**Product:** a semi-automatic bench machine that heat-seals foil or film on to microplates

**Who needs it and why**
- Small and mid-sized laboratories lose samples to evaporation and carry-over. Hand irons seal unevenly.
- The user sets plate and film down and starts the machine, which does the rest.

**What it takes**
- Standard 96-well plates, 127.76 × 85.48 mm in footprint, 10 to 45 mm high.
- Also 0.2 ml PCR plates, whose tubes cannot bear the load.
- Loose film must not shift on its way to the seal.

**Sealing**
- Temperature settable from 100 to 180 °C, even within ±1.5 °C over the wells.
- Ready at 170 °C within 6 minutes of a cold start.
- Force adjustable at least from 70 to 130 N, and the same for every plate height.

**Bench and supply**
- At most 210 mm wide, 400 mm deep and 420 mm high when closed; at most 14 kg.
- 115 and 230 V mains, at most 400 W, through a standard IEC C14 inlet. No compressed air.
- Rooms from 10 to 35 °C.

**Safety and care**
- The plate stands at least 60 mm from the hot face while it is loaded.
- The press must not move during loading, even after a broken wire or a software error.
- 40 ml spilled inside must not reach mains parts.
- The hot face can be wiped without taking the press apart. Outer surfaces stand 70% ethanol.
- Gloved hands work every control with at most 6 N.

**Business**
- 1,000 a year. A mid-priced product: cost matters, but a repeatable seal comes first.
- We are a laboratory equipment maker with machining, sheet metal, plastics printing and assembly. Regular suppliers cover castings, extrusions, mouldings, forgings, rubber, springs, coatings, circuit boards and catalogue parts.

---

## What plate and film ask of the press

Plate heights span 35 mm, and the force must not depend on them. I set five force grades up to 150 N, above the 130 N asked, and design the press for 150 N. The hot face covers the plate's whole top: 128 × 86 mm. I allow for 80 to 200 °C.

The raised platen hangs 55.5 mm above the nest floor. A 45 mm plate passes under it with 10.5 mm to spare. A 10 mm plate is met after 45.5 mm, so a 51 mm stroke leaves 5.5 mm to build force.

## Four choices that fix the layout

| Question | Chosen | Alternative, and why it loses |
|---|---|---|
| How does the plate reach the heat? | Motor drawer, 158 mm travel | Fixed nest behind a flap: fingers work in the 10.5 mm between a 45 mm plate and the hot face |
| What drives the press? | Stepper with Tr8 × 1.5 screw | Eccentric: 35 mm of height range needs a 17.5 mm throw, so 130 N × 17.5 mm = 2.3 N m, and it does not lock |
| What sets the force? | Springs, and steps counted after contact | Rigid head and motor current: thread friction between 0.1 and 0.2 changes the force 1.6 times |
| Where do the guide rods stand? | Both behind the platen | Beside the plate: rods outside the 166 mm frame, with 21 mm bushings and 1 mm gaps, make the case at least 212 mm wide, over the limit |

With the drawer out, the plate's rear edge is 72 mm in front of the platen.

## A drawer that hangs far out

The tray carries two 260 mm ball rails. Their carriages stay on the frame, 43 mm apart. Under the press, the load's centre lies between the carriages, so they carry it without overhang.

Two rails bind if they are not parallel. The carriages therefore sit on separate guide blocks with 0.5 mm of side float. The tray is run to and fro, then the blocks are tightened.

An 18-tooth, module 1 pinion drives an acetal rack. The 0.25 N m motor pushes with at most 0.25 / 0.009 = 28 N, which also limits what a trapped finger meets. Pins in the bed stop the drawer at both ends.

## A head that levels itself and measures its force

The platen hangs 10 mm under a backing plate on ceramic spacers, which slow the heat on its way into the press. The backing plate hangs from the crosshead on four shoulder screws with springs. When the platen meets the plate, the head stops and the crosshead goes on.

- One spring: 70,000 × 1.4⁴ / (8 × 10.6³ × 4.5) = 6.3 N/mm, so four give 25 N/mm.
- Preload: 1.5 mm × 25 = 38 N. The head adds about 7 N of weight.
- A light-beam switch trips after 0.5 mm, at about 57 N. At 4.2 mm the force is 150 N.
- A full motor step moves 0.0075 mm, or 0.2 N.

The screw needs 150 × 1.5 / (2π × 0.3) = 120 N mm from a 400 N mm motor, and its fine thread holds the force during the dwell.

The price of rear rods is an 85 mm overhang: 150 N × 85 mm = 12.8 N m. Shared by two 12 mm rods, that bends each by at most 38 MPa. Bushings 57 mm long take the couple.

## Heat from either mains voltage

Two 115 V, 140 W cartridges run in parallel on 115 V and in series on 230 V, through a selector. They take 2.4 A at 115 V. A fully loaded 24 V supply adds at least 0.5 A, so the 3.15 A fuse has little margin and must be tested. A platinum probe controls a solid-state relay, and a separate 240 °C cut-out breaks the heater circuit if control fails.

## Keeping hands and liquid out of trouble

A magnet in the tray closes a reed switch only when the drawer is shut, and the lift driver is awake only while that switch is closed. A broken wire therefore stops the press.

The bed has a 3.5 mm deep sump of about 49 ml, with a pipe that ends under the base. The drawer motor's shaft hole and the front sensor are on lands above the liquid. What drips through the tray's front window falls in front of the sump, so the power button's terminals wear a boot.

A 128 × 54 mm opening in each side panel gives a cloth access to the platen, behind a slotted cover with one screw.

PCR plates lie by their deck on a drilled adapter. A loose 0.3 mm copper sheet holds the film down and passes the heat. A silicone grip, 2 mm thick on each side, covers the outer 16 mm of its tab. It starts 5 mm in front of the platen, as sheet and plate together can slip back about 3 mm. On a 45 mm plate it passes under the mouth's upper edge with about 4 mm to spare.

## Materials and processes at 1,000 a year

| Pieces | Material | Process, and what it asks |
|---|---|---|
| Bezel, crest, top cover, door, window covers | ABS V0 | Injection moulding: walls about 2.5 mm, draft, cored bosses. The crest is separate because it would be an undercut in the bezel |
| Side and rear panels, base, front wall, door plate, flags | steel DC01, 1 to 2 mm | Laser and bend, then powder or zinc: inside radius equal to thickness |
| Uprights, backing plate | aluminium 6061-T6, 8 and 6 mm | Laser-cut, then drilled and tapped |
| Bed, bridge, crosshead, tray, platen, adapter | aluminium 6061-T6 | Milling: round inside corners. The platen gets a PTFE coat |
| Guide blocks, stop sleeves | aluminium 6061-T6 | Sawn from stock sections |
| Drain pipe | stainless steel 304 | Sawn tube |
| Knob | aluminium 6061-T6 | Turned, knurled, anodised |
| Rack; pinion | acetal; brass C360 | Hobbed, standard module |
| Springs | stainless steel 304 | Coiled |
| Hold-down sheet | copper | Laser and bend |
| Tab grip | silicone | Compression moulding over a thin steel blade; glued to the sheet's tab with silicone adhesive |
| Overlay, label; display window; key pads | PET; PC; PU | Cut from film |
| Main and panel boards | FR4 | Etched and populated |

Motors, ball guides, rods, bushings, heaters, probe, cut-out, supply, relay, fan, switches, encoder and display are bought.

## Building from the base up

1. Fit nuts, studs, feet, supply and relay to the base.
2. Build the bed with rods, sensors and motors, and add the uprights.
3. Lower in the tray with rails, blocks and rack, and align it.
4. Add stop sleeves, hot head and bridge, then screw the press to the base and fit the drain pipe.
5. Add the rear panel with its electrics, then the bezel with controls and front wall, then the door.
6. Wire and earth, then fit top cover, side panels and window covers.

## Check against the brief

One need that the table doesn't list is missed: the hot platen is unguarded while the mouth is open. That must be mended before release.

| Target | Verdict |
|---|---|
| Plates 10 to 45 mm, standard footprint | Met: a 45 mm plate clears the drawer's mouth by 6.5 mm and the platen by 10.5 mm; a 10 mm plate leaves 5.5 mm of press travel; nest play 0.64 and 0.72 mm |
| PCR plates | Met in layout: the 22 mm high adapter bears the deck, and the 21 mm tubes hang free in it; seal to be tested |
| Film stays put | To be tested, with the copper sheet |
| User only sets down plate and film, and starts | Missed in part: the copper sheet is also laid on and lifted off by hand. The drawer must hold the film itself, or the buyer must agree to the sheet; I haven't his answer |
| 100 to 180 °C | Designed for 80 to 200 °C; to be tested |
| ±1.5 °C over the wells | To be tested; estimate ±0.95 °C at 200 °C |
| 170 °C in 6 minutes | To be tested; estimate 295 s from 10 °C at 220 V |
| 70 to 130 N at every height | Met by calculation: 57 to 150 N |
| 210 × 400 × 420 mm | Met: about 187 × 359 × 378 mm over screws, knob and inlet |
| 14 kg | Met: at most 12 kg |
| 115 and 230 V, C14, 400 W | Power met: 280 W of heat, and about 60 W for a fully loaded 24 V supply; the fuse's margin at 115 V is to be tested |
| No compressed air | Met |
| 10 to 35 °C rooms | To be tested |
| 60 mm from the hot face | Met: 72 mm |
| Press locked during loading | Met for a broken wire or software error. A reed stuck closed would leave only the software to hold the press, so the board checks that the reed opens each time the drawer goes out, and refuses to start the press if it does not. A stuck reed and a software error at once are not covered |
| 40 ml spill | To be tested; the sump holds about 49 ml, but not every drip lands in it. Where the rest runs, and how it is kept from the power supply and relay on the base, must be worked out first |
| Hot face wiped in place | Met, through the side openings |
| 70% ethanol | To be tested on mouldings and films |
| Controls at most 6 N | Knob met by rating, 5 N; power button and keys to be tested, estimated at 5 N and 3.7 N |
| 1,000 a year | Not shown: the processes suit it, but assembly time and suppliers' capacity have to be worked out |
| Mid-priced | Not costed: parts, tools and labour are still to be priced |

Weak spots, all still open:
- A hand pushed into the open mouth can reach the platen. The mouth must get a shutter that the drawer opens and closes without touching the film. The model doesn't have it yet: its room in front of the platen and how hot it gets there have to be worked out, and it adds cost.
- After a power cut the head stays down until power returns, as there is no hand release. The lift must get one that can be reached from outside, unless the buyer can do without; that question is still to be put to him.
- The copper sheet comes out hot, and a bare tab would need tweezers or gloves, so the tab has a flat silicone grip. How hot that gets after many seals in a row at 200 °C has to be measured; until then, the sheet is still lifted with tweezers or gloves.
- The case is not sealed. Whether wiping lets ethanol in through slots and seams has to be tested before release.

design.py (build123d, millimetres) builds the pieces and their assembly, and ends with product, the parts list, where each made piece names the folder of its shop programs. Its other words: bodies: what moves as one, the first standing still; joins: how the copies of a body hold; joints: a tree, each at 0 in the pose drawn; holds_by: the pair that keeps a setting, or hand, or load; loose: taken away before the rest moves; stops: copies that meet at the end of a range; couples: gears, screws, belts and cables; springs: their two ends; order: each copy with the way it comes from, and how far; show: about six seconds of the product at work; beside: lies by the product; flexes: a piece that bends as the hinge; bends: pressed aside as the other moves; carries: the load of its use; yearly: how many are made in a year; spec: the ratings, loads, sizes and flows of such a product; harnesses: wires and cables with their ends, holds and runs, cut to length. Part 1 of 3:

FILE: design.py
from functools import cache
from math import acos, cos, pi, radians, sin, sqrt, tan

from build123d import *


UP, DOWN, LEFT, RIGHT, FRONT, BACK = (0, 0, 1), (0, 0, -1), (-1, 0, 0), (1, 0, 0), (0, -1, 0), (0, 1, 0)
ON, UNDER = (Align.CENTER, Align.CENTER, Align.MIN), (Align.CENTER, Align.CENTER, Align.MAX)
CUT = Mode.SUBTRACT
PITCH = {2: 0.4, 3: 0.5, 4: 0.7, 5: 0.8}
CLEAR = {2: 2.4, 3: 3.4, 4: 4.5, 5: 5.5}
CLINCH = {3: 4.2, 4: 5.4}


def sides(*points):
    """The points, then their mirror images across the middle plane."""
    return [(s * x, *rest) for s in (1, -1) for x, *rest in points]


def corners(x, y, at=(0, 0)):
    return [(at[0] + u, at[1] + v) for u, v in sides((x, -y), (x, y))]


def facing(way, points):
    return [Location(Plane(p, z_dir=way)) for p in points]


def level(z, points, way=UP):
    return facing(way, [(x, y, z) for x, y in points])


def across(y, points, way=BACK):
    return facing(way, [(x, y, z) for x, z in points])


def flanks(x, points):
    """Places on the right face, then on the left one, looking outward."""
    return [place for s in (1, -1) for place in facing((s, 0, 0), [(s * x, y, z) for y, z in points])]


# Case: y = 0 is the seam behind the bezel
half, depth = 90, 305
skirt_z, seam_z, top_z, peak_z = 22, 298, 347, 377.5
wall, draft, seam = 2.5, 1, 0.3
top_radius, crest_radius = 45, 313
control = Plane((0, -34, 292), x_dir=RIGHT, z_dir=(0, -cos(radians(20)), sin(radians(20))))  # origin under the knob
belly = Plane((0, -47, 253), x_dir=RIGHT, z_dir=(0, -cos(radians(4.5)), -sin(radians(4.5))))  # the lower front leans forward
belly_radius, crease_x, crease_slope, side_slope = 520, 62, 20, 22
mouth_half, mouth_z, mouth_high, mouth_draft = 72.7, 181.5, 79, 0.6
recess_deep, film, overlay_t = 1.2, 0.5, 0.2
recess_foot, recess_shoulder, recess_brow, recess_sag, recess_crown = (57.5, -29), (69, 73), (59, 81.5), -36, 87
window_from, display_v, display_size = 32, 51, (64, 32)
key_places, key_d = sides((45, 0)), 14.5
key_hole = 18  # under each key, where the overlay dishes
knob_d, knob_body, knob_high, knob_rim = 40, 36, 11, 2.5
knob_shaft, knob_bore, knob_screw_z = 6, 8.5, 5.5
knob_screw = across(-knob_body / 2, [(0, knob_screw_z)], FRONT)
button_v, button_d = -175, 16
label_half, label_foot, label_top = 42, -219, -149
bezel_bosses = sides((62, 50), (62, 126), (68, 306))
top_bosses_front, top_bosses_rear, crest_bosses = sides((62, 12)), sides((62, 185)), sides((30, 18))
cover_y, cover_z, cover_half, cover_t, cover_screw_y = 83, 200, 31.5, 2.5, 74  # window covers, about their middle
window_size, slot_pitch, slot_count = (128, 54), 7.4, 15  # window behind the cover
hook_x = 0.6 - window_size[0] / 2
vent_y, vent_z, vent_pitch, vent_count = 219, 142, 5.9, 9

# Chassis
skin_t, sheet_t, base_t = 1, 1.5, 2
base_z, chassis_half = 21, 87.5
floor_z, rear_y = base_z + base_t, depth - skin_t - sheet_t
feet, tab_screws = sides((58, 38), (58, 275)), sides((81, 45), (81, 268))
rear_foot_screws, rear_edge_screws = sides((55, 36)), sides((82, 60), (82, 270))
front_screws, earth_studs = [(11, 50), (11, 125)], [(-30, 280), (-62, 245)]
wall_half, stud_y, stud_zs, stud_slot = 84.7, 11, (90, 200, 286), 3.4  # keyhole studs hold the side panels' front edges to the front wall
panel_studs = [(stud_y, z) for z in stud_zs]
supply_y, relay_at = 168, (20, 264)
supply_screws, relay_screws = [(0, supply_y + y) for y in (-27.5, 27.5)], [(relay_at[0] + x, relay_at[1]) for x in (-23.8, 23.8)]
inlet_at, selector_at, fan_at, board_at = (-35, 78), (-48, 250), (20, 255), (16, 160)
inlet_ear, selector_ear, selector_deep, rear_stud = 18, 14.5, 13, [(-66, 66)]
inlet_screws, selector_screws = ([(x + s * ear, z) for s in (-1, 1)] for (x, z), ear in ((inlet_at, inlet_ear), (selector_at, selector_ear)))
fan_screws, main_holes, main_size, standoff = corners(25, 25, fan_at), corners(55, 40), (120, 90), 10
sockets_on_main = {"J1": (1, -37), "J2": (-38, -37), "J3": (-17, -37), "J4": (18, -37), "J5": (-15, 37), "J6": (53, 0), "J7": (-36, 37), "J8": (34, 37), "J9": (8, 37), "J11": (53, 19)}
standoffs = [(board_at[0] + x, board_at[1] + z) for x, z in main_holes]
panel_boss, insert_seat, board_t, panel_size, panel_v = 8, 5, 1.6, (112, 94), 28
panel_w = -recess_deep - wall - panel_boss
panel_holes, display_holes, panel_socket = sides((50, -14), (50, 45)), corners(37, 20, (0, display_v)), (0, -13)
panel_bosses = [control.location * p for p in level(panel_w, panel_holes, DOWN)]

# Inside the encoder, from the board up
encoder_floor, encoder_ceiling, knob_push = 1, 5.5, 0.5
dome_d, dome_t, dome_rise, dome_preload, dome_ledge, pip_d = 8.4, 0.08, 0.3, 0.05, 0.4, 1.5
detents, star_d, star_high, notch_deep = 20, 8, 3, 0.25
leaf_long, leaf_span, leaf_t, leaf_y, leaf_room, nose_r, nose_y = 10.8, 9.8, 0.1, 4.2, 0.7, 0.75, 4.45
dome_z, star_z = encoder_floor + knob_push + dome_preload - dome_rise, encoder_ceiling - star_high

# Press frame
frame_half, frame_t, plate_t = 75, 8, 12
frame_from, frame_to, column_from, upright_z = 4, 200, 152, 157.5
bed_z, bridge_z, edge_z = 134, 326, 4.5
bed_top, bridge_top = bed_z + plate_t, bridge_z + plate_t
leg_screws = sides((frame_half + frame_t / 2, 17), (frame_half + frame_t / 2, 182))
leg_threads = across(floor_z, [(y, frame_t / 2) for _, y in leg_screws[:2]], FRONT)
bed_screws, bridge_screws = [(y, bed_z + edge_z) for y in (32, 110, 174)], [(y, bridge_z + edge_z) for y in (162, 190)]
frame_thread, blind_thread, rail_thread = 10, 6, 4.5
press_y, rod_x, rod_y, rod_d, rod_seat, chamfer_wide = 60, 38, 145, 12, 4, 0.5
rods, stroke, overrun, lead = sides((rod_x, rod_y)), 51, 2, 1.5
sump_half, sump_from, sump_to, sump_deep = 72, 7, 122, 3.5  # catches spills under the tray, and drains them on to the bench
motor_land, sensor_land = (-28, 47, 89), (35, 28)  # left standing in the sump: the x of its edge, then its y
drain_at, drain_d, drain_bore, drain_seat, drain_z = (12, 64), 12, 10, 5, 15
drain_long = bed_z + drain_seat - drain_z

# Drawer: its pieces have their origin under the middle of the tray's front edge
travel, shut_y, tray_z, tray_t, tray_half = 158, -21, 162.5, 10, 67
tray_y, tray_body, tray_long, arm = shut_y - travel, 136, 260, 10
nest, nest_y, nest_deep, nest_corner, nest_gap, lead_in = (128.4, 86.2), press_y - shut_y, 3, 2.5, 60, 2  # SBS nest
nest_reliefs = corners(nest[0] / 2 - 1.2, nest[1] / 2 - 1.2, (0, nest_y))
tray_windows = [((108, 68), nest_y), ((108, 18), 19)]
rail_pitch, rail_first, rail_holes, rail_high = 15, 7.5, 17, 4.8  # size 7 miniature guide
rail_screws = [(rail_first + rail_pitch * i, tray_t / 2) for i in (1, 4, 8, 12, 15)]
rail_z, carriage_ys = tray_z + tray_t / 2, (24, 67)
carriage_screws = [p for y in carriage_ys for p in corners(4, 6, (y, rail_z))]
block_to, block_high, block_ys, block_hole, block_thread, carriage_hole = 86, 20, (11, 79), 5, 12, 2.2  # guide blocks
block_threads = across(upright_z, [(y, frame_t / 2) for y in block_ys])
module, teeth, backlash, rack_teeth, rack_size = 1, 18, 0.1, 58, (10, 8)  # drive
pinion_r, pinion_z, pinion_high, pinion_screw_z = module * teeth / 2, bed_top + 0.5, 15, 3.5
hub_d, hub_high, shaft_d = 15, 7.5, 5
pinion_at = (-tray_half + rack_size[0] - module + pinion_r, 68)
rack_at, rack_end = (pinion_at[0] - pinion_r, pinion_at[1] - tray_y), 3.5 * pi * module
rack_screws = [(-63, rack_at[1] - 78 * i) for i in range(3)]
rack_holes = [(x - rack_at[0], y - rack_at[1]) for x, y in rack_screws]
vane_x, vane_y, vane_long, vane_holes = 52, 24, 16, [(10, -4), (10, 4)]
vane_screws = [(vane_x + x, vane_y - tray_y + y) for x, y in vane_holes]
drawer_switches = [(vane_x, vane_y - 4), (vane_x, vane_y + travel + 4)]
pin_d, pin_hole, pin_long = 4, 3.97, 22
drawer_stops = [(vane_x, vane_y - (vane_long + pin_d) / 2), (vane_x, vane_y + travel + (vane_long + pin_d) / 2)]
magnet_at, magnet_d, magnet_high, reed_at, reed_ear = (62, 180), 6, 5, (166, 186.5), 7  # the lift's interlock
reed_screws = [(reed_at[0] + y, reed_at[1]) for y in (-reed_ear, reed_ear)]
door_size, door_z, oval_z = (144.2, 77.6), mouth_z - tray_z, 205.5
door_bosses, door_plate_screws = corners(42, 28, (0, door_z)), sides((30, tray_t / 2))
sbs, plate_high, well_pitch = (127.76, 85.48), 38, 9  # SBS plate

# Hot head and crosshead, about the middle of the platen
platen_z, platen_size, platen_t, air_gap, backing_t, head_corner = 225, (128, 86), 14, 10, 6, 4
backing_z = platen_z + platen_t + air_gap
backing_top, spring_long, float_travel = backing_z + backing_t, 18, 6
crosshead_z = backing_top + spring_long
crosshead_top, crosshead_half, crosshead_from, crosshead_to, reach = crosshead_z + plate_t, 55, -34, 127, rod_y - press_y
platen_back, clamp_screws, clamp_thread, posts = platen_size[1] / 2, corners(57, 22), 10, corners(42, 22)
heater_d, heater_long, heater_x, heater_z, heater_ear, heater_flange, heater_cap = 10, 85, 36, 7.5, 10, 1.5, 5
heater_bores, heater_screws = (across(platen_back, sides((x, heater_z))) for x in (heater_x, heater_x + heater_ear))
earth_x, earth_thread, probe_x, probe_z, probe_d, probe_deep, probe_screw_y = 12, 9, 53, 7, 3.1, 16, platen_back - 7
head_earth, probe_place = across(platen_back, [(earth_x, heater_z)]), across(platen_back, [(probe_x, probe_z)])
cutout_at, cutout_notch, tongue_x, tongue_to = (8, platen_back - 8), 34, -17, 74
cutout_screws = [(cutout_at[0] + x, cutout_at[1]) for x in (-12, 12)]
spring_wire, spring_d, spring_coils, spring_free = 1.4, 12, 4.5, 19.5
bushings, bushing_d, bushing_flange, bushing_long, nut_d, post_hole = sides((rod_x, reach)), 21, 6, 57, 10.5, 6.8  # the posts have room to spread when hot, and to tilt
sleeve_d, sleeve_wall, sleeve_long = 16, 1.5, crosshead_z - bushing_flange - stroke - bed_top
bushing_screws, nut_screws = sides((rod_x, reach - 16), (rod_x, reach + 16)), [(0, reach - 8), (0, reach + 8)]
flag_holes, lift_flag = (8, 15), (-49, 106)
lift_flag_screws = [(lift_flag[0], lift_flag[1] + y) for y in flag_holes]
contact_at, contact_hole, contact_ear, contact_t, contact_trip = (14, 0), 5, 11, 6.4, 0.5  # the head lifts a pin into the beam, above the crosshead
switch_holes, switch_foot = (-9.5, 9.5), 3
lift_switches = [(press_y + lift_flag[1], z) for z in (crosshead_top + 22, crosshead_top + 6 - stroke)]
lift_switch_screws = [(y + v, z) for y, z in lift_switches for v in switch_holes]
drawer_switch_screws = [(x + u, y) for x, y in drawer_switches for u in switch_holes]
contact_switch_screws = [(contact_at[0] + u, contact_at[1] + contact_ear) for u in switch_holes]
lift_motor_screws, drawer_motor_screws = corners(15.5, 15.5, (0, rod_y)), corners(15.5, 15.5, pinion_at)  # NEMA 17
pilot_d, pilot_deep, shaft_hole = 22, 2.5, 6

# Cable tie mounts, by their screws
base_ties, front_ties, rear_ties = [(-58, 52), (-58, 167)], [(12, 12.5)], [(-73, 234), (-73, 144), (68, 249), (-20, 264)]
bed_ties, bed_ties_under, upright_ties, bridge_ties = [(24, 128), (24, 184)], [(-35, 184)], [(191, 224)], [(12, 134), (12, 184)]
crosshead_ties, crosshead_side_ties = [(tongue_x, 106.5)], facing(RIGHT, [(crosshead_half, 101.5, plate_t / 2)])
mount_ear, ear_t, mount_high = 8.5, 2, 4

# Loose accessories
adapter_high, adapter_flange, adapter_neck, adapter_well = 22, 6, (110, 74), 6.3
hold_size, hold_t, hold_tab, lip_out, lip_high, lip_flare = (126, 84), 0.3, (30, 22), 2, 2.1, 1.2
grip_from, grip_wall = 48, 2  # from the sheet's middle, to stay in front of the platen


# Features that several pieces share

def holes(d, places, deep=None):
    with Locations(*places):
        Hole(d / 2) if deep is None else Cylinder(d / 2, deep, align=UNDER, mode=CUT)


def tapped(size, deep, places):
    """Blind threads, drilled three pitches deeper."""
    holes(size, places, deep)
    holes(size - PITCH[size], places, deep + 3 * PITCH[size])


def pointed(d, deep, places):
    """Blind holes that end in the drill's point."""
    holes(d, places, deep)
    with Locations(*places), Locations((0, 0, -deep)):
        Cone(0, d / 2, 0.3 * d, align=UNDER, mode=CUT)


def lead_ins(d, places):
    with Locations(*places):
        Cone(d / 2, d / 2 + chamfer_wide, chamfer_wide, align=UNDER, mode=CUT)


def facet(*points, inset=0):
    """Cuts a flat through three points, and its twin on the other side."""
    for s in (1, -1):
        a, b, c = (Vector(s * x, y, z) for x, y, z in points)
        normal = (b - a).cross(c - a).normalized()
        normal *= 1 if normal.dot(a - Vector(0, 0, 200)) > 0 else -1
        split(bisect_by=Plane(a - normal * inset, z_dir=normal), keep=Keep.BOTTOM)


def on_panel(u, v, w=0):
    return tuple(control.from_local_coords((u, v, w)))


def bosses(places, high):
    """Drafted bosses for M3 inserts, running down from the places."""
    with BuildPart() as part, Locations(*places):
        Cone(3.6 + high * tan(radians(0.5)), 3.6, high, align=UNDER)
    return part.part


def cores(places, high):
    """The inserts' seats, cored on down to the wall."""
    with BuildPart() as part, Locations(*places):
        Cylinder(2, insert_seat, align=UNDER)
        Cone(1.9 - high * tan(radians(0.7)), 1.9, high, align=UNDER)
    return part.part


def bent(t, *points):
    """The section of a bent sheet: the points run counter-clockwise round its outside, and the inside radius is t."""
    with BuildSketch() as section:
        with BuildLine():
            Polyline(*points)
            offset(amount=t, side=Side.LEFT, kind=Kind.INTERSECTION)
        make_face()
        for nearest, radius in ((1, t), (0, 2 * t)):
            fillet([section.vertices().sort_by_distance(p)[nearest] for p in points[1:-1]], radius)
    return section.sketch


# Mouldings

def belly_body(inset):
    """The lower front, of bezel and door alike: a shallow curve between two narrow flats."""
    sag = belly_radius - sqrt(belly_radius**2 - crease_x**2)
    flat = [(crease_x, 0, -sag), (crease_x, -100, -sag), (crease_x + 10, 0, -sag - 10 * tan(radians(crease_slope)))]
    with BuildPart() as body:
        with Locations(belly.offset(-belly_radius)):
            Cylinder(belly_radius - inset, 600, rotation=(90, 0, 0))
        facet(*[belly.from_local_coords(p) for p in flat], inset=inset)
    return body.part


@cache
def bezel_body(inset=0):
    """The bezel's faceted solid; with an inset, the room inside it."""
    edge, corner, shoulder = half - inset, (half, -4, 349.5), on_panel(73, 73.5)
    with BuildPart() as body:
        with BuildSketch(Plane.XZ):
            with Locations((0, peak_z - crest_radius)):
                Circle(crest_radius - inset)
            with Locations((0, skirt_z + inset)):
                Rectangle(2 * edge, 400, align=(Align.CENTER, Align.MIN), mode=Mode.INTERSECT)
        extrude(amount=60, taper=draft)
        add(belly_body(inset), mode=Mode.INTERSECT)
        split(bisect_by=control.offset(-inset - recess_deep * bool(inset)), keep=Keep.BOTTOM)
        facet(corner, (half, -4, skirt_z), (half - 30 * tan(radians(side_slope)), -34, skirt_z), inset=inset)
        facet(corner, shoulder, on_panel(60.5, -32), inset=inset)  # cheeks
        facet(corner, shoulder, on_panel(62, 84.5), inset=inset)  # shoulders
        facet((0, -4, skirt_z), (half, -4, skirt_z), (0, -30, 31), inset=inset)  # chin
        facet((half, -4, skirt_z), (81, -26, 45), (66, -26, 30), inset=inset)
    return body.part


def recess_outline(gap=0):
    with BuildSketch() as outline:
        with BuildLine():
            mirror(Polyline(recess_foot, recess_shoulder, recess_brow), Plane.YZ)
            ThreePointArc(recess_foot, (0, recess_sag), sides(recess_foot)[1])
            ThreePointArc(recess_brow, (0, recess_crown), sides(recess_brow)[1])
        make_face()
        if gap:
            offset(amount=-gap, kind=Kind.INTERSECTION)
    return outline.sketch


def label_outline(gap=0):
    """An arch, about the power button."""
    x, foot, top = label_half - gap, label_foot - button_v + gap, label_top - button_v - gap
    with BuildSketch() as outline:
        with BuildLine():
            crown = ThreePointArc((-15, top - 7), (0, top), (15, top - 7))
            flank = RadiusArc(crown @ 1, (x, foot), 130)
            mirror(flank, Plane.YZ)
            Line((-x, foot), (x, foot))
        make_face()
    return outline.sketch


def mouth_body(grow=0):
    """The drawer's mouth, wider toward the front; grown, the tunnel round it, which tapers the same way, but more steeply."""
    with BuildPart() as body:
        with BuildSketch(Plane.XZ), Locations((0, mouth_z)):
            RectangleRounded(2 * (mouth_half + grow), mouth_high + 2 * grow, 4.5 + grow)
        extrude(amount=60, taper=-mouth_draft * (1 + bool(grow) * 2))
    return body.part


button = Plane(belly.from_local_coords((0, button_v, 0)), x_dir=RIGHT, z_dir=belly.z_dir)


@cache
def bezel_room():
    """The inside of the bezel, less its tunnel and bosses."""
    with BuildPart() as room:
        add(bezel_body(wall))
        add(mouth_body(1.5), mode=CUT)
        add(bosses(across(0, bezel_bosses), 50), mode=CUT)
        add(cores(across(0, bezel_bosses), 50) & bezel_body(wall))
    return room.part


@cache
def bezel_face():
    """The outside of the bezel, with its mouth and the recesses for overlay and label."""
    with BuildPart() as face:
        add(bezel_body())
        add(mouth_body(), mode=CUT)
        with BuildSketch(control.offset(-recess_deep)):
            add(recess_outline())
        extrude(amount=2 * recess_deep, taper=-45, mode=CUT)
        with BuildSketch(button.offset(-4)):
            add(label_outline())
        add(extrude(amount=6, taper=-10, mode=Mode.PRIVATE) - belly_body(film), mode=CUT)
        holes(button_d + 0.5, across(-40, [(0, button.origin.Z)], FRONT), 12)
    return face.part


def panel_pillars():
    """Bosses for the panel board: they run with the draw, and end parallel to the control face."""
    with BuildPart() as pillars:
        with BuildSketch(Plane.XZ.offset(40)), Locations(*[on_panel(u, v + 1, panel_w)[::2] for u, v in panel_holes]):
            SlotOverall(9.4, 7.4, rotation=90)
        extrude(amount=-40, taper=draft / 2)
        with Locations(*facing(BACK, [on_panel(u, v + 0.6, panel_w) for u, v in panel_holes])):
            Cone(1.2, 1.45, 24, mode=CUT)
        split(bisect_by=control.offset(panel_w), keep=Keep.TOP)
        split(bisect_by=control.offset(-wall), keep=Keep.BOTTOM)
    return pillars.part


@cache
def moulded_bezel():
    with BuildPart() as bezel:
        add(bezel_face())
        add(bezel_room(), mode=CUT)
        add(panel_pillars())
        with BuildSketch(control.offset(-recess_deep)):
            with Locations((0, display_v)):
                RectangleRounded(*display_size, 2)
            with Locations(*key_places):
                Circle(key_hole / 2)
            Circle(5)
        extrude(amount=-wall, taper=-21, mode=CUT)  # wider inward by more than the face leans, so that the core draws straight back
    return bezel.part


def make_bezel():
    with BuildPart() as bezel:
        add(moulded_bezel())
        pointed(4, insert_seat, panel_bosses)
    return bezel.part


@cache
def crest_body(inset=0):
    with BuildPart() as body:
        with BuildSketch(Plane.XZ.offset(-seam)):
            with Locations((0, peak_z - crest_radius)):
                Circle(crest_radius - inset)
            with Locations((0, top_z)):
                Rectangle(2 * half, 40, align=(Align.CENTER, Align.MIN), mode=Mode.INTERSECT)
        extrude(amount=-48)
        facet((0, seam, top_z), (half, seam, top_z), (0, seam + 0.4, peak_z))
        facet((half - 0.5, 0, top_z), (half - 0.5, 48, top_z), (half - 1, 0, 352), inset=inset)
        facet((66, 0, 370.5), (half, 0, 351), (66, 27, 364), inset=inset)
        facet((half, 10, 349), (66, 27, 364), (62, 46, top_z), inset=inset)
        facet((0, 7, peak_z), (half, 7, peak_z), (0, 48, top_z + 2.5), inset=inset)
        facet((0, 48, top_z), (half, 48, top_z), (0, 47, top_z + 10), inset=inset)
    return body.part


def make_crest():
    # The hood behind the bezel's brow is a piece of its own, as it would be an undercut there
    with BuildPart() as crest:
        add(crest_body())
        add(crest_body(wall), mode=CUT)
        add(bosses(level(top_z, crest_bosses, DOWN), 30) & crest_body(wall))
        add(cores(level(top_z, crest_bosses, DOWN), 30) & crest_body(wall), mode=CUT)
    return crest.part


@cache
def top_body(inset=0):
    with BuildPart() as body:
        with BuildSketch(Plane.XY.offset(seam_z + 1)), Locations((0, seam)):
            Rectangle(2 * (half - inset), depth - seam - inset, align=(Align.CENTER, Align.MIN))
        extrude(amount=top_z - seam_z - 1 - inset, taper=draft)
        fillet(body.edges().group_by(Axis.Z)[-1].sort_by(Axis.Y)[-1], top_radius - inset)
        fillet(body.edges().filter_by(Axis.Y).group_by(Axis.Z)[-1], wall + 0.5 - inset)
    return body.part


def make_top_cover():
    places = level(bridge_top, top_bosses_front + top_bosses_rear, DOWN)
    with BuildPart() as cover:
        add(top_body())
        add(top_body(wall), mode=CUT)
        add(bosses(places, top_z - wall - bridge_top))
        add(cores(places, top_z - wall - bridge_top), mode=CUT)
        with BuildSketch(Plane.XY.offset(top_z)):
            RectangleRounded(panel_size[0] + 3, 16, 2)  # lets the panel board by, under the crest
            with Locations(*crest_bosses):
                Circle(CLEAR[3] / 2)
        extrude(amount=-wall, mode=CUT)
    return cover.part


@cache
def door_body(inset=0):
    with BuildPart() as body:
        with BuildSketch(Plane.XZ), Locations((0, door_z)):
            RectangleRounded(door_size[0] - 2 * inset, door_size[1] - 2 * inset, 4 - inset)
        extrude(amount=30, taper=draft)
        add(Pos(0, -shut_y, -tray_z) * belly_body(inset), mode=Mode.INTERSECT)
        if not inset:
            front = body.faces().filter_by(lambda f: f.normal_at().Y < -0.5)
            fillet([e for e in front.edges() if sum(e in f.edges() for f in front) == 1], 1.2)
    return body.part


def make_door():
    places = across(-base_t, door_bosses)
    with BuildPart() as door:
        add(door_body())
        add(door_body(wall), mode=CUT)
        add(bosses(places, 25) & door_body(wall))
        add(cores(places, 25) & door_body(wall), mode=CUT)
        with BuildSketch(Pos(0, -shut_y, -tray_z) * belly.location * Pos(0, oval_z - belly.origin.Z, -1)):
            SlotOverall(31, 12)
            SlotOverall(28, 9, mode=CUT)
        extrude(amount=1.5, taper=-25, mode=CUT)
    return door.part


def make_window_cover():
    """x runs to the rear, z outward from the side panel."""
    nose = cover_screw_y + 6
    with BuildPart() as cover:
        with BuildSketch() as outline:
            Polygon((nose, 0), *sides((67, cover_half)), (-nose, 0), *sides((-67, -cover_half)), align=None)
            fillet(outline.vertices(), 14)
        extrude(amount=cover_t)
        chamfer(cover.edges().group_by(Axis.Z)[-1], 1.2)
        with BuildSketch(Plane.XY.offset(cover_t)):
            RectangleRounded(118, 52, 7)
        extrude(amount=-1, taper=45, mode=CUT)
        with BuildSketch():
            RectangleRounded(118, window_size[1] - 0.8, 8)
        extrude(amount=-1)
        with BuildSketch(Plane.XZ):  # the hook behind the window's front edge
            Polygon((hook_x, 0), (hook_x, -1.4), (hook_x - 3, -1.5), (hook_x - 3, -3), (hook_x + 2, -3), (hook_x + 2, 0), align=None)
        extrude(amount=7, both=True)
        with BuildSketch(Plane.XY.offset(-1)):
            with GridLocations(slot_pitch, 24, slot_count, 2):
                SlotOverall(19.5, 2.5, rotation=90)
            with Locations((cover_screw_y, 0)):
                Circle(CLEAR[3] / 2)
        extrude(amount=cover_t + 1, mode=CUT)
        holes(6.4, level(cover_t, [(cover_screw_y, 0)]), 1.2)
    return cover.part


# Films

def make_overlay():
    """Runs unbroken over both keys, and lies on the stems of their switches."""
    with BuildPart() as overlay:
        with BuildSketch():
            add(recess_outline(0.2))
            with Locations((0, display_v)):
                RectangleRounded(*display_size, 2, mode=CUT)
            Circle(5, mode=CUT)
        extrude(amount=overlay_t)
    return overlay.part


def make_key():
    with BuildPart() as key:
        Cylinder(key_d / 2, film, align=ON)
    return key.part


def make_display_window():
    with BuildPart() as window:
        with BuildSketch():
            add(recess_outline(0.2))
            with Locations((0, window_from)):
                Rectangle(2 * half, recess_shoulder[1] - 0.5 - window_from, align=(Align.CENTER, Align.MIN), mode=Mode.INTERSECT)
        extrude(amount=film)
    return window.part


def make_power_label():
    with BuildPart() as label:
        with BuildSketch(Plane.XY.offset(1)):
            add(label_outline(0.2))
            Circle(button_d / 2 + 0.25, mode=CUT)
        extrude(amount=-5)
        with Locations((0, 0, -belly_radius)):
            Cylinder(belly_radius, 200, rotation=(90, 0, 0), mode=Mode.INTERSECT)
            Cylinder(belly_radius - film, 200, rotation=(90, 0, 0), mode=CUT)
    return label.part


# Sheet metal

def make_side_panel():
    inner, edge = half - skin_t, depth - 3
    with BuildPart() as panel:
        with BuildSketch(Plane.XZ.offset(-seam)):
            add(bent(skin_t, (half, skirt_z), (half, seam_z), (half - 6.5, seam_z)))
        extrude(amount=seam - edge)
        with BuildSketch(Plane.XY.offset(skirt_z + 2)):  # rear flange
            add(bent(skin_t, (half, edge), (half, depth), (half - 14, depth)))
        extrude(amount=seam_z - skirt_z - 6)
        for _, y in tab_screws[:2]:  # tabs under the base
            with BuildSketch(Plane.XZ.offset(-y)):
                add(bent(skin_t, (half - 16, base_z - skin_t), (half, base_z - skin_t), (half, skirt_z + 1)))
            extrude(amount=11, both=True)
        with BuildSketch(Plane.YZ.offset(inner)):
            with Locations((cover_y, cover_z)):
                RectangleRounded(*window_size, 8)
            with Locations((cover_y + cover_screw_y, cover_z)):
                Circle(CLINCH[3] / 2)
            for s in (1, -1):
                with Locations(*[(vent_y + vent_pitch * i, vent_z + s * 11.5) for i in range(vent_count)]):
                    SlotOverall(21.5, 2.4, rotation=s * 48)
        extrude(amount=skin_t, mode=CUT)
        holes(CLEAR[3], level(base_z, tab_screws[:2]) + across(depth, rear_edge_screws[:2]), skin_t)
    return panel.part


def make_left_panel():
    return mirror(make_side_panel(), Plane.YZ)


def make_base():
    with BuildPart() as base:
        with BuildSketch(Plane.YZ):
            add(bent(base_t, (seam, base_z), (rear_y, base_z), (rear_y, base_z + 23)))
        extrude(amount=chassis_half, both=True)
        holes(CLEAR[4], level(floor_z, leg_screws), base_t)
        holes(CLEAR[3], level(floor_z, supply_screws), base_t)
        holes(4, level(floor_z, earth_studs), base_t)
        holes(3, level(floor_z, base_ties), base_t)
        holes(drain_d + 2, level(floor_z, [drain_at]), base_t)
        holes(CLINCH[4], level(floor_z, feet + relay_screws), base_t)
        holes(CLINCH[3], level(floor_z, tab_screws) + across(rear_y, rear_foot_screws), base_t)
    return base.part


def make_front_wall():
    x, foot, shoulder, flange, slot = wall_half, floor_z + 3, seam_z - 3, 17, stud_slot / 2
    with BuildPart() as front:
        with BuildSketch(Plane.XY.offset(foot)):
            add(bent(sheet_t, (-x, flange), (-x, 0), (x, 0), (x, flange)))
        extrude(amount=shoulder - foot)
        with BuildSketch(Plane.YZ):
            add(bent(sheet_t, (27, bridge_top), (0, bridge_top), (0, shoulder)))
        extrude(amount=frame_half, both=True)
        with BuildSketch(Plane.YZ), Locations(*panel_studs):
            Polygon((-2, -slot), (3, -slot), (flange - stud_y, -2 * slot), (flange - stud_y, 2 * slot), (3, slot), (-2, slot), align=None)
        extrude(amount=x, both=True, mode=CUT)
        with BuildSketch(Plane.XZ):
            with Locations((0, mouth_z)):
                RectangleRounded(2 * mouth_half + 2, mouth_high + 2, 5)
            with Locations((0, button.origin.Z)):
                Circle(20)
            with Locations((0, 280)):
                RectangleRounded(60, 56, 10)
        extrude(amount=-sheet_t, mode=CUT)
        holes(CLEAR[3], across(sheet_t, bezel_bosses) + flanks(x, front_screws) + level(bridge_top, top_bosses_front), sheet_t)
        holes(3, level(bridge_top, front_ties), sheet_t)
    return front.part


def make_rear_panel():
    with BuildPart() as panel:
        with BuildSketch():
            with Locations((0, (floor_z + seam_z) / 2)):
                RectangleRounded(2 * chassis_half, seam_z - floor_z, 2)
            with Locations(*sides((chassis_half, seam_z))):
                Rectangle(10, 5, mode=CUT)  # lets the side panels slide
            with Locations(inlet_at):
                RectangleRounded(27.6, 31.6, 1, mode=CUT)  # IEC 60320 C14 with fuse drawer
            with Locations(selector_at):
                RectangleRounded(18, 10, 1, mode=CUT)
            for z in range(-24, 25, 6):
                with Locations((fan_at[0], fan_at[1] + z)):
                    SlotOverall(2 * round(sqrt(28**2 - z**2)), 4, mode=CUT)
        extrude(amount=sheet_t)
        holes(CLEAR[3], level(0, rear_foot_screws + inlet_screws + selector_screws))
        holes(CLEAR[4], level(0, fan_screws))
        holes(4, level(0, rear_stud))
        holes(3, level(0, rear_ties))
        holes(CLINCH[3], level(0, standoffs + rear_edge_screws))
    return panel.part


def make_door_plate():
    with BuildPart() as plate:
        with BuildSketch(), Locations((0, door_z)):
            RectangleRounded(door_size[0] - 2 * wall - 0.8, door_size[1] - 2 * wall - 0.8, 2)
        extrude(amount=base_t)
        holes(CLEAR[3], level(0, door_bosses + door_plate_screws))
    return plate.part


def make_drawer_flag():
    t = base_t
    with BuildPart() as flag:
        with BuildSketch(Plane.XZ):
            add(bent(t, (15, 0), (-t / 2, 0), (-t / 2, -11.5)))
        extrude(amount=vane_long / 2, both=True)
        holes(CLEAR[3], level(0, vane_holes))
    return flag.part


def make_head_flag():
    t = sheet_t
    with BuildPart() as flag:
        with BuildSketch(Plane.YZ):
            add(bent(t, (-19.5, 0), (t / 2, 0), (t / 2, 4)))
        extrude(amount=6, both=True)
        with BuildSketch(Plane.XZ):
            Polygon((-6, 4), (19, 4), (19, 23), (11, 23), (11, 10), (-6, 10), align=None)
        extrude(amount=t / 2, both=True)
        holes(CLEAR[3], level(0, [(0, -y) for y in flag_holes]))
    return flag.part


def make_hold_down_sheet():
    """Lies on the film, thin enough to pass the heat in a second; its lips find the plate's rim, and its tab points to the door."""
    x, y = (s / 2 for s in hold_size)
    lip = lambda edge: bent(hold_t, (edge, 0), (edge + lip_out, 0), (edge + lip_out + lip_flare, lip_high))
    with BuildPart() as sheet:
        with BuildSketch():
            RectangleRounded(*hold_size, 4)
            with Locations((0, y)):
                RectangleRounded(hold_tab[0], 2 * hold_tab[1], 6)
        extrude(amount=hold_t)
        for turn, edge, middles, long in ((0, x, [0], 70), (180, x, [0], 70), (90, y, [-38, 38], 36), (270, y, [0], 112)):
            with BuildSketch(*[Rot(0, 0, turn) * Plane.XZ.offset(middle).location for middle in middles]):
                add(lip(edge))
            extrude(amount=long / 2, both=True)
    return sheet.part


# Frame and drawer

def make_upright():
    """x runs to the rear, y up."""
    with BuildPart() as upright:
        with BuildSketch() as outline:
            Polygon((frame_from, floor_z), (38, floor_z), (38, 115), (165, 115), (165, floor_z), (frame_to, floor_z), (frame_to, bridge_top),
                    (column_from, bridge_top), (column_from, upright_z), (frame_from, upright_z), align=None)
            fillet([v for v in outline.vertices() if floor_z < v.Y < bridge_top and v.X > frame_from], 10)
            with Locations((frame_from, stud_zs[0])):
                SlotOverall(40, 10, mode=CUT)  # lets the lowest panel stud by
        extrude(amount=frame_t)
        holes(CLEAR[4], level(0, bed_screws + bridge_screws))
        holes(3, level(0, front_screws + lift_switch_screws + reed_screws + upright_ties))
        tapped(4, frame_thread, leg_threads)
        tapped(4, block_thread, block_threads)
    return upright.part


def make_guide_block():
    """Carries two carriages and stands on an upright; its wide holes let the rails set its place across the frame."""
    with BuildPart() as block:
        with Locations((frame_from, upright_z)):
            Box(block_to - frame_from, block_high, frame_t, align=Align.MIN)
        holes(carriage_hole, level(0, carriage_screws))
        holes(block_hole, block_threads)
    return block.part


def edge_threads(screws):
    return flanks(frame_half, [(y, edge_z) for y, _ in screws])


def frame_plate(y_from, screws):
    with BuildPart() as plate:
        with BuildSketch(), Locations((0, (y_from + frame_to) / 2)):
            RectangleRounded(2 * frame_half, frame_to - y_from, 2)
        extrude(amount=plate_t)
        holes(CLEAR[5], level(0, rods))
        tapped(4, frame_thread, edge_threads(screws))
    return plate.part


def sump_outline():
    x, (motor_x, motor_from, motor_to), (sensor_x, sensor_to) = sump_half, motor_land, sensor_land
    with BuildSketch() as outline:
        Polygon((-x, sump_from), (sensor_x, sump_from), (sensor_x, sensor_to), (x, sensor_to), (x, sump_to), (-x, sump_to),
                (-x, motor_to), (motor_x, motor_to), (motor_x, motor_from), (-x, motor_from), align=None)
        fillet(outline.vertices(), 5)
    return outline.sketch


def make_bed():
    with BuildPart() as bed:
        add(frame_plate(frame_from, bed_screws))
        with BuildSketch(Plane.XY.offset(plate_t)):
            add(sump_outline())
        extrude(amount=-sump_deep, mode=CUT)
        holes(drain_bore, level(0, [drain_at]))
        holes(drain_d + 0.1, level(0, [drain_at], DOWN), drain_seat)
        holes(rod_d, level(plate_t, rods), rod_seat)
        lead_ins(rod_d, level(plate_t, rods))
        holes(pilot_d, level(0, [(0, rod_y)]))
        holes(pilot_d, level(0, [pinion_at], DOWN), pilot_deep)
        holes(shaft_hole, level(0, [pinion_at]))  # under the pinion's hub, which sheds drops
        holes(CLEAR[3], level(0, lift_motor_screws + drawer_motor_screws))
        holes(pin_hole, level(0, drawer_stops))
        tapped(3, blind_thread, level(plate_t, drawer_switch_screws + bed_ties) + level(0, bed_ties_under, DOWN))
    return bed.part


def make_drain_pipe():
    with BuildPart() as pipe:
        Cylinder(drain_d / 2, drain_long, align=ON)
        Hole(drain_bore / 2)
    return pipe.part


def make_bridge():
    with BuildPart() as bridge:
        add(frame_plate(rod_y - 17, bridge_screws))
        holes(rod_d, level(0, rods, DOWN), rod_seat)
        lead_ins(rod_d, level(0, rods, DOWN))
        holes(CLEAR[3], level(0, top_bosses_rear))
        tapped(3, blind_thread, level(0, bridge_ties, DOWN))
    return bridge.part


def make_stop_sleeve():
    """Stands loose on the bed, captive on its guide rod."""
    with BuildPart() as sleeve:
        Cylinder(sleeve_d / 2, sleeve_long, align=ON)
        Hole(sleeve_d / 2 - sleeve_wall)
    return sleeve.part


def tray_outline():
    x = tray_half - arm
    with BuildSketch() as outline:
        Polygon(*[(tray_half, 0), (tray_half, tray_long), (x, tray_long), (x, tray_body), (-x, tray_body), (-x, tray_long), (-tray_half, tray_long), (-tray_half, 0)], align=None)
        fillet([v for v in outline.vertices() if v.Y == tray_body], 6)
        for size, y in tray_windows:
            with Locations((0, y)):
                RectangleRounded(*size, 6, mode=CUT)
    return outline.sketch


def make_tray():
    with BuildPart() as tray:
        extrude(tray_outline(), tray_t)
        with BuildSketch(Plane.XY.offset(tray_t)), Locations((0, nest_y)):
            RectangleRounded(*nest, nest_corner)
            Rectangle(2 * tray_half, nest_gap)
        extrude(amount=-nest_deep, mode=CUT)
        with BuildSketch(Plane.XY.offset(tray_t - lead_in)), Locations((0, nest_y)):
            RectangleRounded(*nest, nest_corner)
        extrude(amount=lead_in, taper=-45, mode=CUT)
        holes(4, level(tray_t, nest_reliefs), nest_deep)
        holes(magnet_d + 0.1, level(tray_t, [magnet_at]), magnet_high)
        holes(3, level(0, rack_screws + vane_screws))
        tapped(2, rail_thread, flanks(tray_half, rail_screws))
        holes(3, across(0, door_plate_screws, FRONT), 10)
    return tray.part


def make_rack():
    """The pitch line is the y axis, with a gap at the origin; the teeth point to +x."""
    pitch, slope = pi * module, tan(radians(20)) * module
    gap = pitch / 4 + backlash / 2
    with BuildPart() as rack:
        with BuildSketch():
            with Locations((module, rack_end)):
                Rectangle(rack_size[0], rack_teeth * pitch, align=Align.MAX)
            with Locations(*[(0, rack_end - pitch * (i + 0.5)) for i in range(rack_teeth)]):
                Polygon((module, -gap - slope), (module, gap + slope), (-1.25 * module, gap - 1.25 * slope), (-1.25 * module, 1.25 * slope - gap), align=None, mode=CUT)
        extrude(amount=-rack_size[1])
        holes(CLEAR[3], level(0, rack_holes))
    return rack.part


def make_pinion():
    base_r, tip_r, root_r = pinion_r * cos(radians(20)), pinion_r + module, pinion_r - 1.25 * module
    involute = lambda r: tan(acos(base_r / r)) - acos(base_r / r)
    angle = lambda r: (pi * module - backlash) / (4 * pinion_r) + involute(pinion_r) - involute(max(r, base_r))
    root, *flank = [(r * cos(angle(r)), r * sin(angle(r))) for r in (root_r, base_r, pinion_r, tip_r)]
    with BuildPart() as pinion:
        Cylinder(hub_d / 2, hub_high, align=ON)
        with BuildSketch(mode=Mode.PRIVATE) as tooth:
            with BuildLine():
                side = [Polyline((0, 0), root, flank[0]), ThreePointArc(*flank)]
                mirror(side, Plane.XZ)
                RadiusArc(flank[2], (flank[2][0], -flank[2][1]), tip_r)
            make_face()
        with BuildSketch(Plane.XY.offset(hub_high)):
            Circle(root_r)
            with PolarLocations(0, teeth):
                add(tooth.sketch)
        extrude(amount=pinion_high - hub_high)
        Hole(shaft_d / 2)
        holes(3, facing(RIGHT, [(hub_d / 2, 0, pinion_screw_z)]), hub_d / 2)
    return pinion.part


def make_knob():
    # Its grip is finely knurled, and drawn plain
    r = knob_body / 2
    with BuildPart() as knob:
        with BuildSketch(Plane.XZ):
            Polygon((0, 0), (knob_d / 2, 0), (knob_d / 2, knob_rim - 1), (r, knob_rim + 1), (r, knob_high - 1), (r - 1, knob_high), (0, knob_high), align=None)
        revolve()
        holes(knob_shaft, level(0, [(0, 0)], DOWN), knob_bore)
        holes(3, knob_screw, r)
        holes(CLEAR[3], knob_screw, 8)
    return knob.part


# Press

def make_crosshead():
    with BuildPart() as crosshead:
        with BuildSketch(), Locations((0, (crosshead_from + crosshead_to) / 2)):
            RectangleRounded(2 * crosshead_half, crosshead_to - crosshead_from, 5)
        extrude(amount=plate_t)
        holes(post_hole, level(0, posts))
        holes(bushing_d, level(0, bushings))
        holes(nut_d, level(0, [(0, reach)]))
        holes(contact_hole, level(0, [contact_at]))
        holes(4, level(0, bushing_screws))
        holes(3, level(0, nut_screws + lift_flag_screws + contact_switch_screws + crosshead_ties))
        tapped(3, blind_thread, crosshead_side_ties)
    return crosshead.part


def make_platen():
    with BuildPart() as platen:
        with BuildSketch():
            RectangleRounded(*platen_size, head_corner)
        extrude(amount=platen_t)
        holes(heater_d, heater_bores)
        tapped(3, blind_thread, heater_screws + level(platen_t, cutout_screws))
        tapped(3, clamp_thread, level(platen_t, clamp_screws))
        tapped(4, earth_thread, head_earth)
        holes(probe_d, probe_place, probe_deep)
        holes(3, level(platen_t, [(probe_x, probe_screw_y)]), platen_t - probe_z)
    return platen.part


def make_backing_plate():
    """Left bright, and stood off the platen on ceramic spacers; the head's leads are tied to its tongue."""
    with BuildPart() as plate:
        with BuildSketch():
            RectangleRounded(*platen_size, head_corner)
            with Locations((cutout_at[0], platen_back)):
                RectangleRounded(cutout_notch, cutout_notch, 3, mode=CUT)
            with Locations((tongue_x, tongue_to)):
                Rectangle(8, tongue_to - platen_back, align=(Align.CENTER, Align.MAX))
                RectangleRounded(13, 5, 2, align=(Align.CENTER, Align.MAX))
        extrude(amount=backing_t)
        holes(CLEAR[3], level(0, clamp_screws))
        holes(5, level(0, posts))
        holes(3, level(0, [contact_at, (0, 0)]))
    return plate.part


def make_spring():
    with BuildPart() as spring:
        Cylinder(spring_d / 2, spring_long, align=ON)
        Hole(spring_d / 2 - spring_wire)
    return spring.part


def make_adapter():
    """Stands in the nest and carries a PCR plate by its deck; the tubes of 0.2 ml, 6 x 21, hang free."""
    with BuildPart() as adapter:
        with BuildSketch():
            RectangleRounded(*sbs, 3)  # SBS plate
        extrude(amount=adapter_high)
        with BuildSketch(Plane.XY.offset(adapter_high)):
            Rectangle(*sbs)
            RectangleRounded(*adapter_neck, 3, mode=CUT)
        extrude(amount=adapter_flange - adapter_high, mode=CUT)
        with Locations((0, 0, adapter_high)), GridLocations(well_pitch, well_pitch, 12, 8):  # wells 96
            CounterSinkHole(adapter_well / 2, adapter_well / 2 + chamfer_wide, counter_sink_angle=90)
    return adapter.part


def make_tab_grip():
    """A flat sleeve over the tab of the hold-down sheet, drawn where it sits on the sheet."""
    (wide, out), edge = hold_tab, hold_size[1] / 2
    with BuildPart() as grip:
        with BuildSketch(Plane.XY.offset(-grip_wall)):
            with Locations((0, edge)):
                RectangleRounded(wide + 2 * grip_wall, 2 * (out + grip_wall), 6 + grip_wall)
            with Locations((0, grip_from)):
                Rectangle(2 * wide, 2 * out, align=(Align.CENTER, Align.MIN), mode=Mode.INTERSECT)
        extrude(amount=hold_t + 2 * grip_wall)
        with BuildSketch():
            with Locations((0, edge)):
                RectangleRounded(wide, 2 * out, 6)
        extrude(amount=hold_t, mode=CUT)
    return grip.part


def board(size, places, at=(0, 0)):
    with BuildPart() as bare:
        with BuildSketch(), Locations(at):
            RectangleRounded(*size, 3)
        extrude(amount=board_t)
        holes(3.2, level(0, places))
    return bare.part


def make_main_board():
    return board(main_size, main_holes)


def make_panel_board():
    with BuildPart() as panel:
        add(board(panel_size, panel_holes + display_holes, (0, panel_v)))
        with BuildSketch(), GridLocations(0, 11.2, 1, 2):
            SlotOverall(2.8, 1.5)  # for the encoder's lugs
        extrude(amount=board_t, mode=CUT)
    return panel.part


# Bought parts

def turned(*steps, bore=0):
    """A round part from (diameter, z from, z to)."""
    with BuildPart() as part:
        for d, z0, z1 in steps:
            with Locations((0, 0, z0)):
                Cylinder(d / 2, z1 - z0, align=ON)
        if bore:
            Hole(bore / 2)
    return part.part


@cache
def screw(kind, d, long):
    head_d, high, key = {"cap": {2: (3.8, 2, 1.5), 3: (5.5, 3, 2.5), 4: (7, 4, 3), 5: (8.5, 5, 4)}, "button": {3: (5.7, 1.65, 2), 4: (7.6, 2.2, 2.5)},
                         "pan": {3: (5.6, 2.4, 0)}, "set": {3: (0, 0, 1.5)}}[kind][d]
    with BuildPart() as part:
        Cylinder(d / 2, long, align=UNDER)
        if head_d:
            Cylinder(head_d / 2, high, align=ON)
            fillet(part.edges().group_by(Axis.Z)[-1], high * (0.1 if kind == "cap" else 0.75))
        with BuildSketch(Plane.XY.offset(high)):
            if key:
                RegularPolygon(key / 2, 6, major_radius=False)
            else:
                Rectangle(d, d / 4)
                Rectangle(d / 4, d)
        extrude(amount=-d / 3, mode=CUT)
    return part.part


def nut(flats, high, bore):
    with BuildPart() as part:
        with BuildSketch():
            RegularPolygon(flats / 2, 6, major_radius=False)
            Circle(bore / 2, mode=CUT)
        extrude(amount=high)
    return part.part


def clinch_nut(d):
    return turned((CLINCH[d], -0.9, 0), {3: (6.3, 0, 1.5), 4: (7.9, 0, 2)}[d], bore=d)


def make_foot():
    with BuildPart() as foot:
        Cone(7, 14, base_z, align=UNDER)
        fillet(foot.edges().sort_by(Axis.Z)[0], 3)
        Cylinder(2, 6, align=ON)
    return foot.part


def make_stepper(long, shaft):
    with BuildPart() as motor:
        Box(42.3, 42.3, long, align=UNDER)
        chamfer(motor.edges().filter_by(Axis.Z), 4)
        Cylinder(pilot_d / 2 - 0.02, 2, align=ON)
        holes(shaft + 0.06, level(2, [(0, 0)]), 22.1)
        holes(3, level(0, corners(15.5, 15.5)), 5)
    return motor.part


def flat_shaft(d, z0, z1, flat):
    with BuildPart() as shaft:
        add(turned((d - 0.02, z0, z1)))
        with Locations((d / 2 - 0.5, 0, z1)):
            Box(2, d, flat, align=(Align.MIN, Align.CENTER, Align.MAX), mode=CUT)
    return shaft.part


def make_rail():
    """z stands out from the tray's side, x runs along it."""
    with BuildPart() as rail:
        Box(tray_long, 7, rail_high, align=ON)
        with Locations(*[(rail_first + rail_pitch * i - tray_long / 2, 0, rail_high) for i in range(rail_holes)]):
            CounterBoreHole(1.2, 2.1, 2.3)
    return rail.part


def make_carriage():
    with BuildPart() as carriage:
        with Locations((0, 0, 1.5)):
            Box(22.5, 17, frame_half - tray_half - 1.5, align=ON)
        Box(22.5, 7.06, rail_high + 0.03, align=ON, mode=CUT)
        holes(2, level(frame_half - tray_half, corners(4, 6)), 2.6)
    return carriage.part


def make_bushing():
    with BuildPart() as bushing:
        Cylinder(21, bushing_flange, align=UNDER)
        Box(27, 42, bushing_flange, align=UNDER, mode=Mode.INTERSECT)
        Cylinder(bushing_d / 2 - 0.01, bushing_long - bushing_flange, align=ON)
        chamfer(bushing.edges().sort_by(Axis.Z)[-1], chamfer_wide)
        Hole(rod_d / 2 + 0.01)
        holes(CLEAR[4], level(0, [(0, -16), (0, 16)]))
    return bushing.part


rod_long = bridge_z - bed_top + 2 * rod_seat


def make_rod():
    with BuildPart() as rod:
        Cylinder(rod_d / 2 - 0.01, rod_long, align=ON)
        chamfer(rod.edges().filter_by(GeomType.CIRCLE), chamfer_wide)
        holes(5, level(0, [(0, 0)], DOWN) + level(rod_long, [(0, 0)]), 12)
    return rod.part


def make_lead_nut():
    with BuildPart() as part:
        add(turned((22, 0, 3.5), (10.2, -11.5, 0), bore=8))
        holes(CLEAR[3], level(0, [(0, -8), (0, 8)]))
    return part.part


def make_post():
    with BuildPart() as post:
        add(turned((5, -6, 0), (5.98, 0, spring_long + plate_t), (10, spring_long + plate_t, spring_long + plate_t + 4.5)))
        with BuildSketch(post.faces().sort_by(Axis.Z)[-1]):
            RegularPolygon(1.5, 6, major_radius=False)
        extrude(amount=-2.5, mode=CUT)
    return post.part


def make_float_stop():
    with BuildPart() as stop:
        add(nut(5.5, spring_long - float_travel, 2.5))
        add(turned((3, -6, 4)))
    return stop.part


def make_optical_switch():
    with BuildPart() as switch:
        Box(25, 6.4, switch_foot, align=ON)
        with GridLocations(8.2, 0, 2, 1):
            Box(4.2, 6.4, 12, align=ON)
        holes(3.2, level(0, [(x, 0) for x in switch_holes]))
    return switch.part


def make_flat_switch():
    """Lies on its side; the beam crosses the slot above the origin."""
    with BuildPart() as switch:
        with BuildSketch():
            with Locations((0, 8)):
                Rectangle(13.4, 22)
            with Locations((0, contact_ear)):
                RectangleRounded(25, 7, 2)
            Rectangle(contact_hole, 12, mode=CUT)
        extrude(amount=contact_t)
        holes(3.2, level(0, [(x, contact_ear) for x in switch_holes]))
    return switch.part


def make_reed_switch():
    with BuildPart() as switch:
        Box(23, 7, switch_foot, align=ON)
        holes(3.2, level(0, sides((reed_ear, 0))))
        with Locations((0, -7)):
            Box(23, 7, 6, align=ON)
    return switch.part


def make_heater():
    """z = 0 is the face of its flange, whose ear points to +x."""
    with BuildPart() as heater:
        add(turned((heater_d - 0.03, -heater_long, heater_cap)))
        with BuildSketch(), Locations((heater_ear / 2 - 1, 0)):
            RectangleRounded(heater_ear + 10, 12, 3)
        extrude(amount=heater_flange)
        holes(CLEAR[3], level(0, [(heater_ear, 0)]))
    return heater.part


def make_cutout():
    with BuildPart() as cutout:
        with BuildSketch():
            SlotOverall(31, 8)
            with Locations(*sides((12, 0))):
                Circle(CLEAR[3] / 2, mode=CUT)
        extrude(amount=1)
        Cylinder(8, 12, align=ON)
    return cutout.part


def make_inlet():
    with BuildPart() as inlet:
        with BuildSketch():
            RectangleRounded(44, 34, 4)
        extrude(amount=2.5)
        Box(27, 31, 20, align=UNDER)
        holes(CLEAR[3], level(0, sides((inlet_ear, 0))))
        with BuildSketch(Plane.XY.offset(2.5)):
            Polygon((12.2, -3), (12.2, 9), (8, 13.3), (-8, 13.3), (-12.2, 9), (-12.2, -3), align=None)
        extrude(amount=-17, mode=CUT)
        with Locations((-7, 3, -14.5), (7, 3, -14.5), (0, 7, -14.5)):
            Box(2, 4, 15, align=ON)
        with Locations((0, -10, 2.5)):
            Box(24, 8, 1, align=ON)
    return inlet.part


def make_selector():
    with BuildPart() as selector:
        Box(37, 16, 3, align=UNDER)
        Box(22, 14, selector_deep, align=UNDER)
        with Locations((3, 0)):
            Box(10, 8, 3, align=ON)
        holes(3, level(0, sides((selector_ear, 0))))
    return selector.part

def make_fan():
    with BuildPart() as fan:
        with BuildSketch():
            RectangleRounded(60, 60, 4)
            Circle(28.5, mode=CUT)
            Circle(13)
            with PolarLocations(20.5, 7):
                Rectangle(18, 5, rotation=20)
        extrude(amount=15)
        holes(4.3, level(0, corners(25, 25)))
    return fan.part


def make_supply():
    with BuildPart() as supply:
        Box(82, 99, 30, align=ON)
        with Locations((0, 49.5, 30)):
            Box(82, 28, 28, mode=CUT)
        holes(3, level(0, [(x, y - supply_y) for x, y in supply_screws], DOWN), 5)
    return supply.part


def make_relay():
    with BuildPart() as relay:
        Box(58, 44, 22, align=ON)
        with GridLocations(53, 0, 2, 1), Locations((0, 0, 3)):
            Box(15, 10, 20, align=ON, mode=CUT)
        holes(CLEAR[4], level(0, sides((23.8, 0))))
    return relay.part


def make_tie_mount():
    """Its screw is at the origin, and the bundle runs along x."""
    with BuildPart() as mount:
        Box(8, 10, ear_t, align=ON)
        Hole(1.6)
        with Locations((mount_ear, 0)):
            Box(10, 10, mount_high, align=ON)
        with Locations((mount_ear, 0, 1.4)):
            Box(3.2, 10, 1.4, align=ON, mode=CUT)
    return mount.part


def make_display():
    with BuildPart() as display:
        with Locations((0, 0, 3)):
            Box(82, 47, 1.2, align=ON)
            Box(70, 38, 4.5, align=ON)
        with Locations(*corners(37, 20)):
            Cylinder(2.4, 3, align=ON)
        with Locations((0, -21, 0)):
            Box(10.2, 2.5, 3, align=ON)
        holes(3, level(0, corners(37, 20), DOWN), 4.2)
    return display.part


def board_unit(side, high, collar, top, bore, floor):
    """The fixed part of a switch or encoder that stands on the panel board."""
    with BuildPart() as unit:
        Box(side, side, high, align=ON)
        Cylinder(collar / 2, top, align=ON)
        holes(bore, level(top, [(0, 0)]), top - floor)
    return unit.part


def make_encoder():
    # Its base and bush are crimped together round the star wheel, and drawn as one
    with BuildPart() as case:
        add(board_unit(12, 6.5, 7, 10.5, 6.04, encoder_floor))
        holes(dome_d + 0.1, level(encoder_ceiling, [(0, 0)]), encoder_ceiling - dome_z)
        holes(dome_d - 2 * dome_ledge, level(dome_z, [(0, 0)]), dome_z - encoder_floor)
        with BuildSketch(Plane.XY.offset(star_z)), GridLocations(0, 2 * leaf_y + leaf_t, 1, 2):
            Rectangle(leaf_long + 0.1, leaf_t)
            Rectangle(leaf_span, 2 * leaf_room)
        extrude(amount=star_high, mode=CUT)
    return case.part


def make_encoder_shaft():
    """Its pip preloads the dome, which holds its star wheel up against the case."""
    radii = (star_d / 2 - notch_deep, star_d / 2) * detents
    with BuildPart() as shaft:
        add(flat_shaft(knob_shaft, star_z, knob_w - panel_w + knob_bore, 7))
        add(turned((pip_d, dome_z + dome_rise + dome_t - dome_preload, star_z)))
        with BuildSketch(Plane.XY.offset(star_z)):
            Polygon(*[(r * cos(pi * i / detents), r * sin(pi * i / detents)) for i, r in enumerate(radii)], align=None)
        extrude(amount=star_high)
    return shaft.part


def make_encoder_dome():
    """Stands on its rim, and snaps through on to the contact in the encoder's floor."""
    r = dome_d / 2
    curve = (r**2 + dome_rise**2) / (2 * dome_rise)
    with BuildPart() as dome:
        with BuildSketch(Plane.XZ):
            with BuildLine():
                under, over = (RadiusArc((0, z + dome_rise), (r, z), curve) for z in (0, dome_t))
                Line(under @ 0, over @ 0)
                Line(under @ 1, over @ 1)
            make_face()
        revolve()
    return dome.part


def make_detent_leaf():
    """Its ends are held in the encoder's slots. It is drawn unbent, so its nose stands in the star wheel by its preload."""
    with BuildPart() as leaf:
        with BuildSketch():
            with Locations((0, leaf_y + leaf_t / 2)):
                Rectangle(leaf_long, leaf_t)
            with Locations((0, nose_y)):
                Circle(nose_r)
                Circle(nose_r - leaf_t, mode=CUT)
            split(bisect_by=Plane.XZ.offset(-leaf_y - leaf_t))
        extrude(amount=star_high)
    return leaf.part
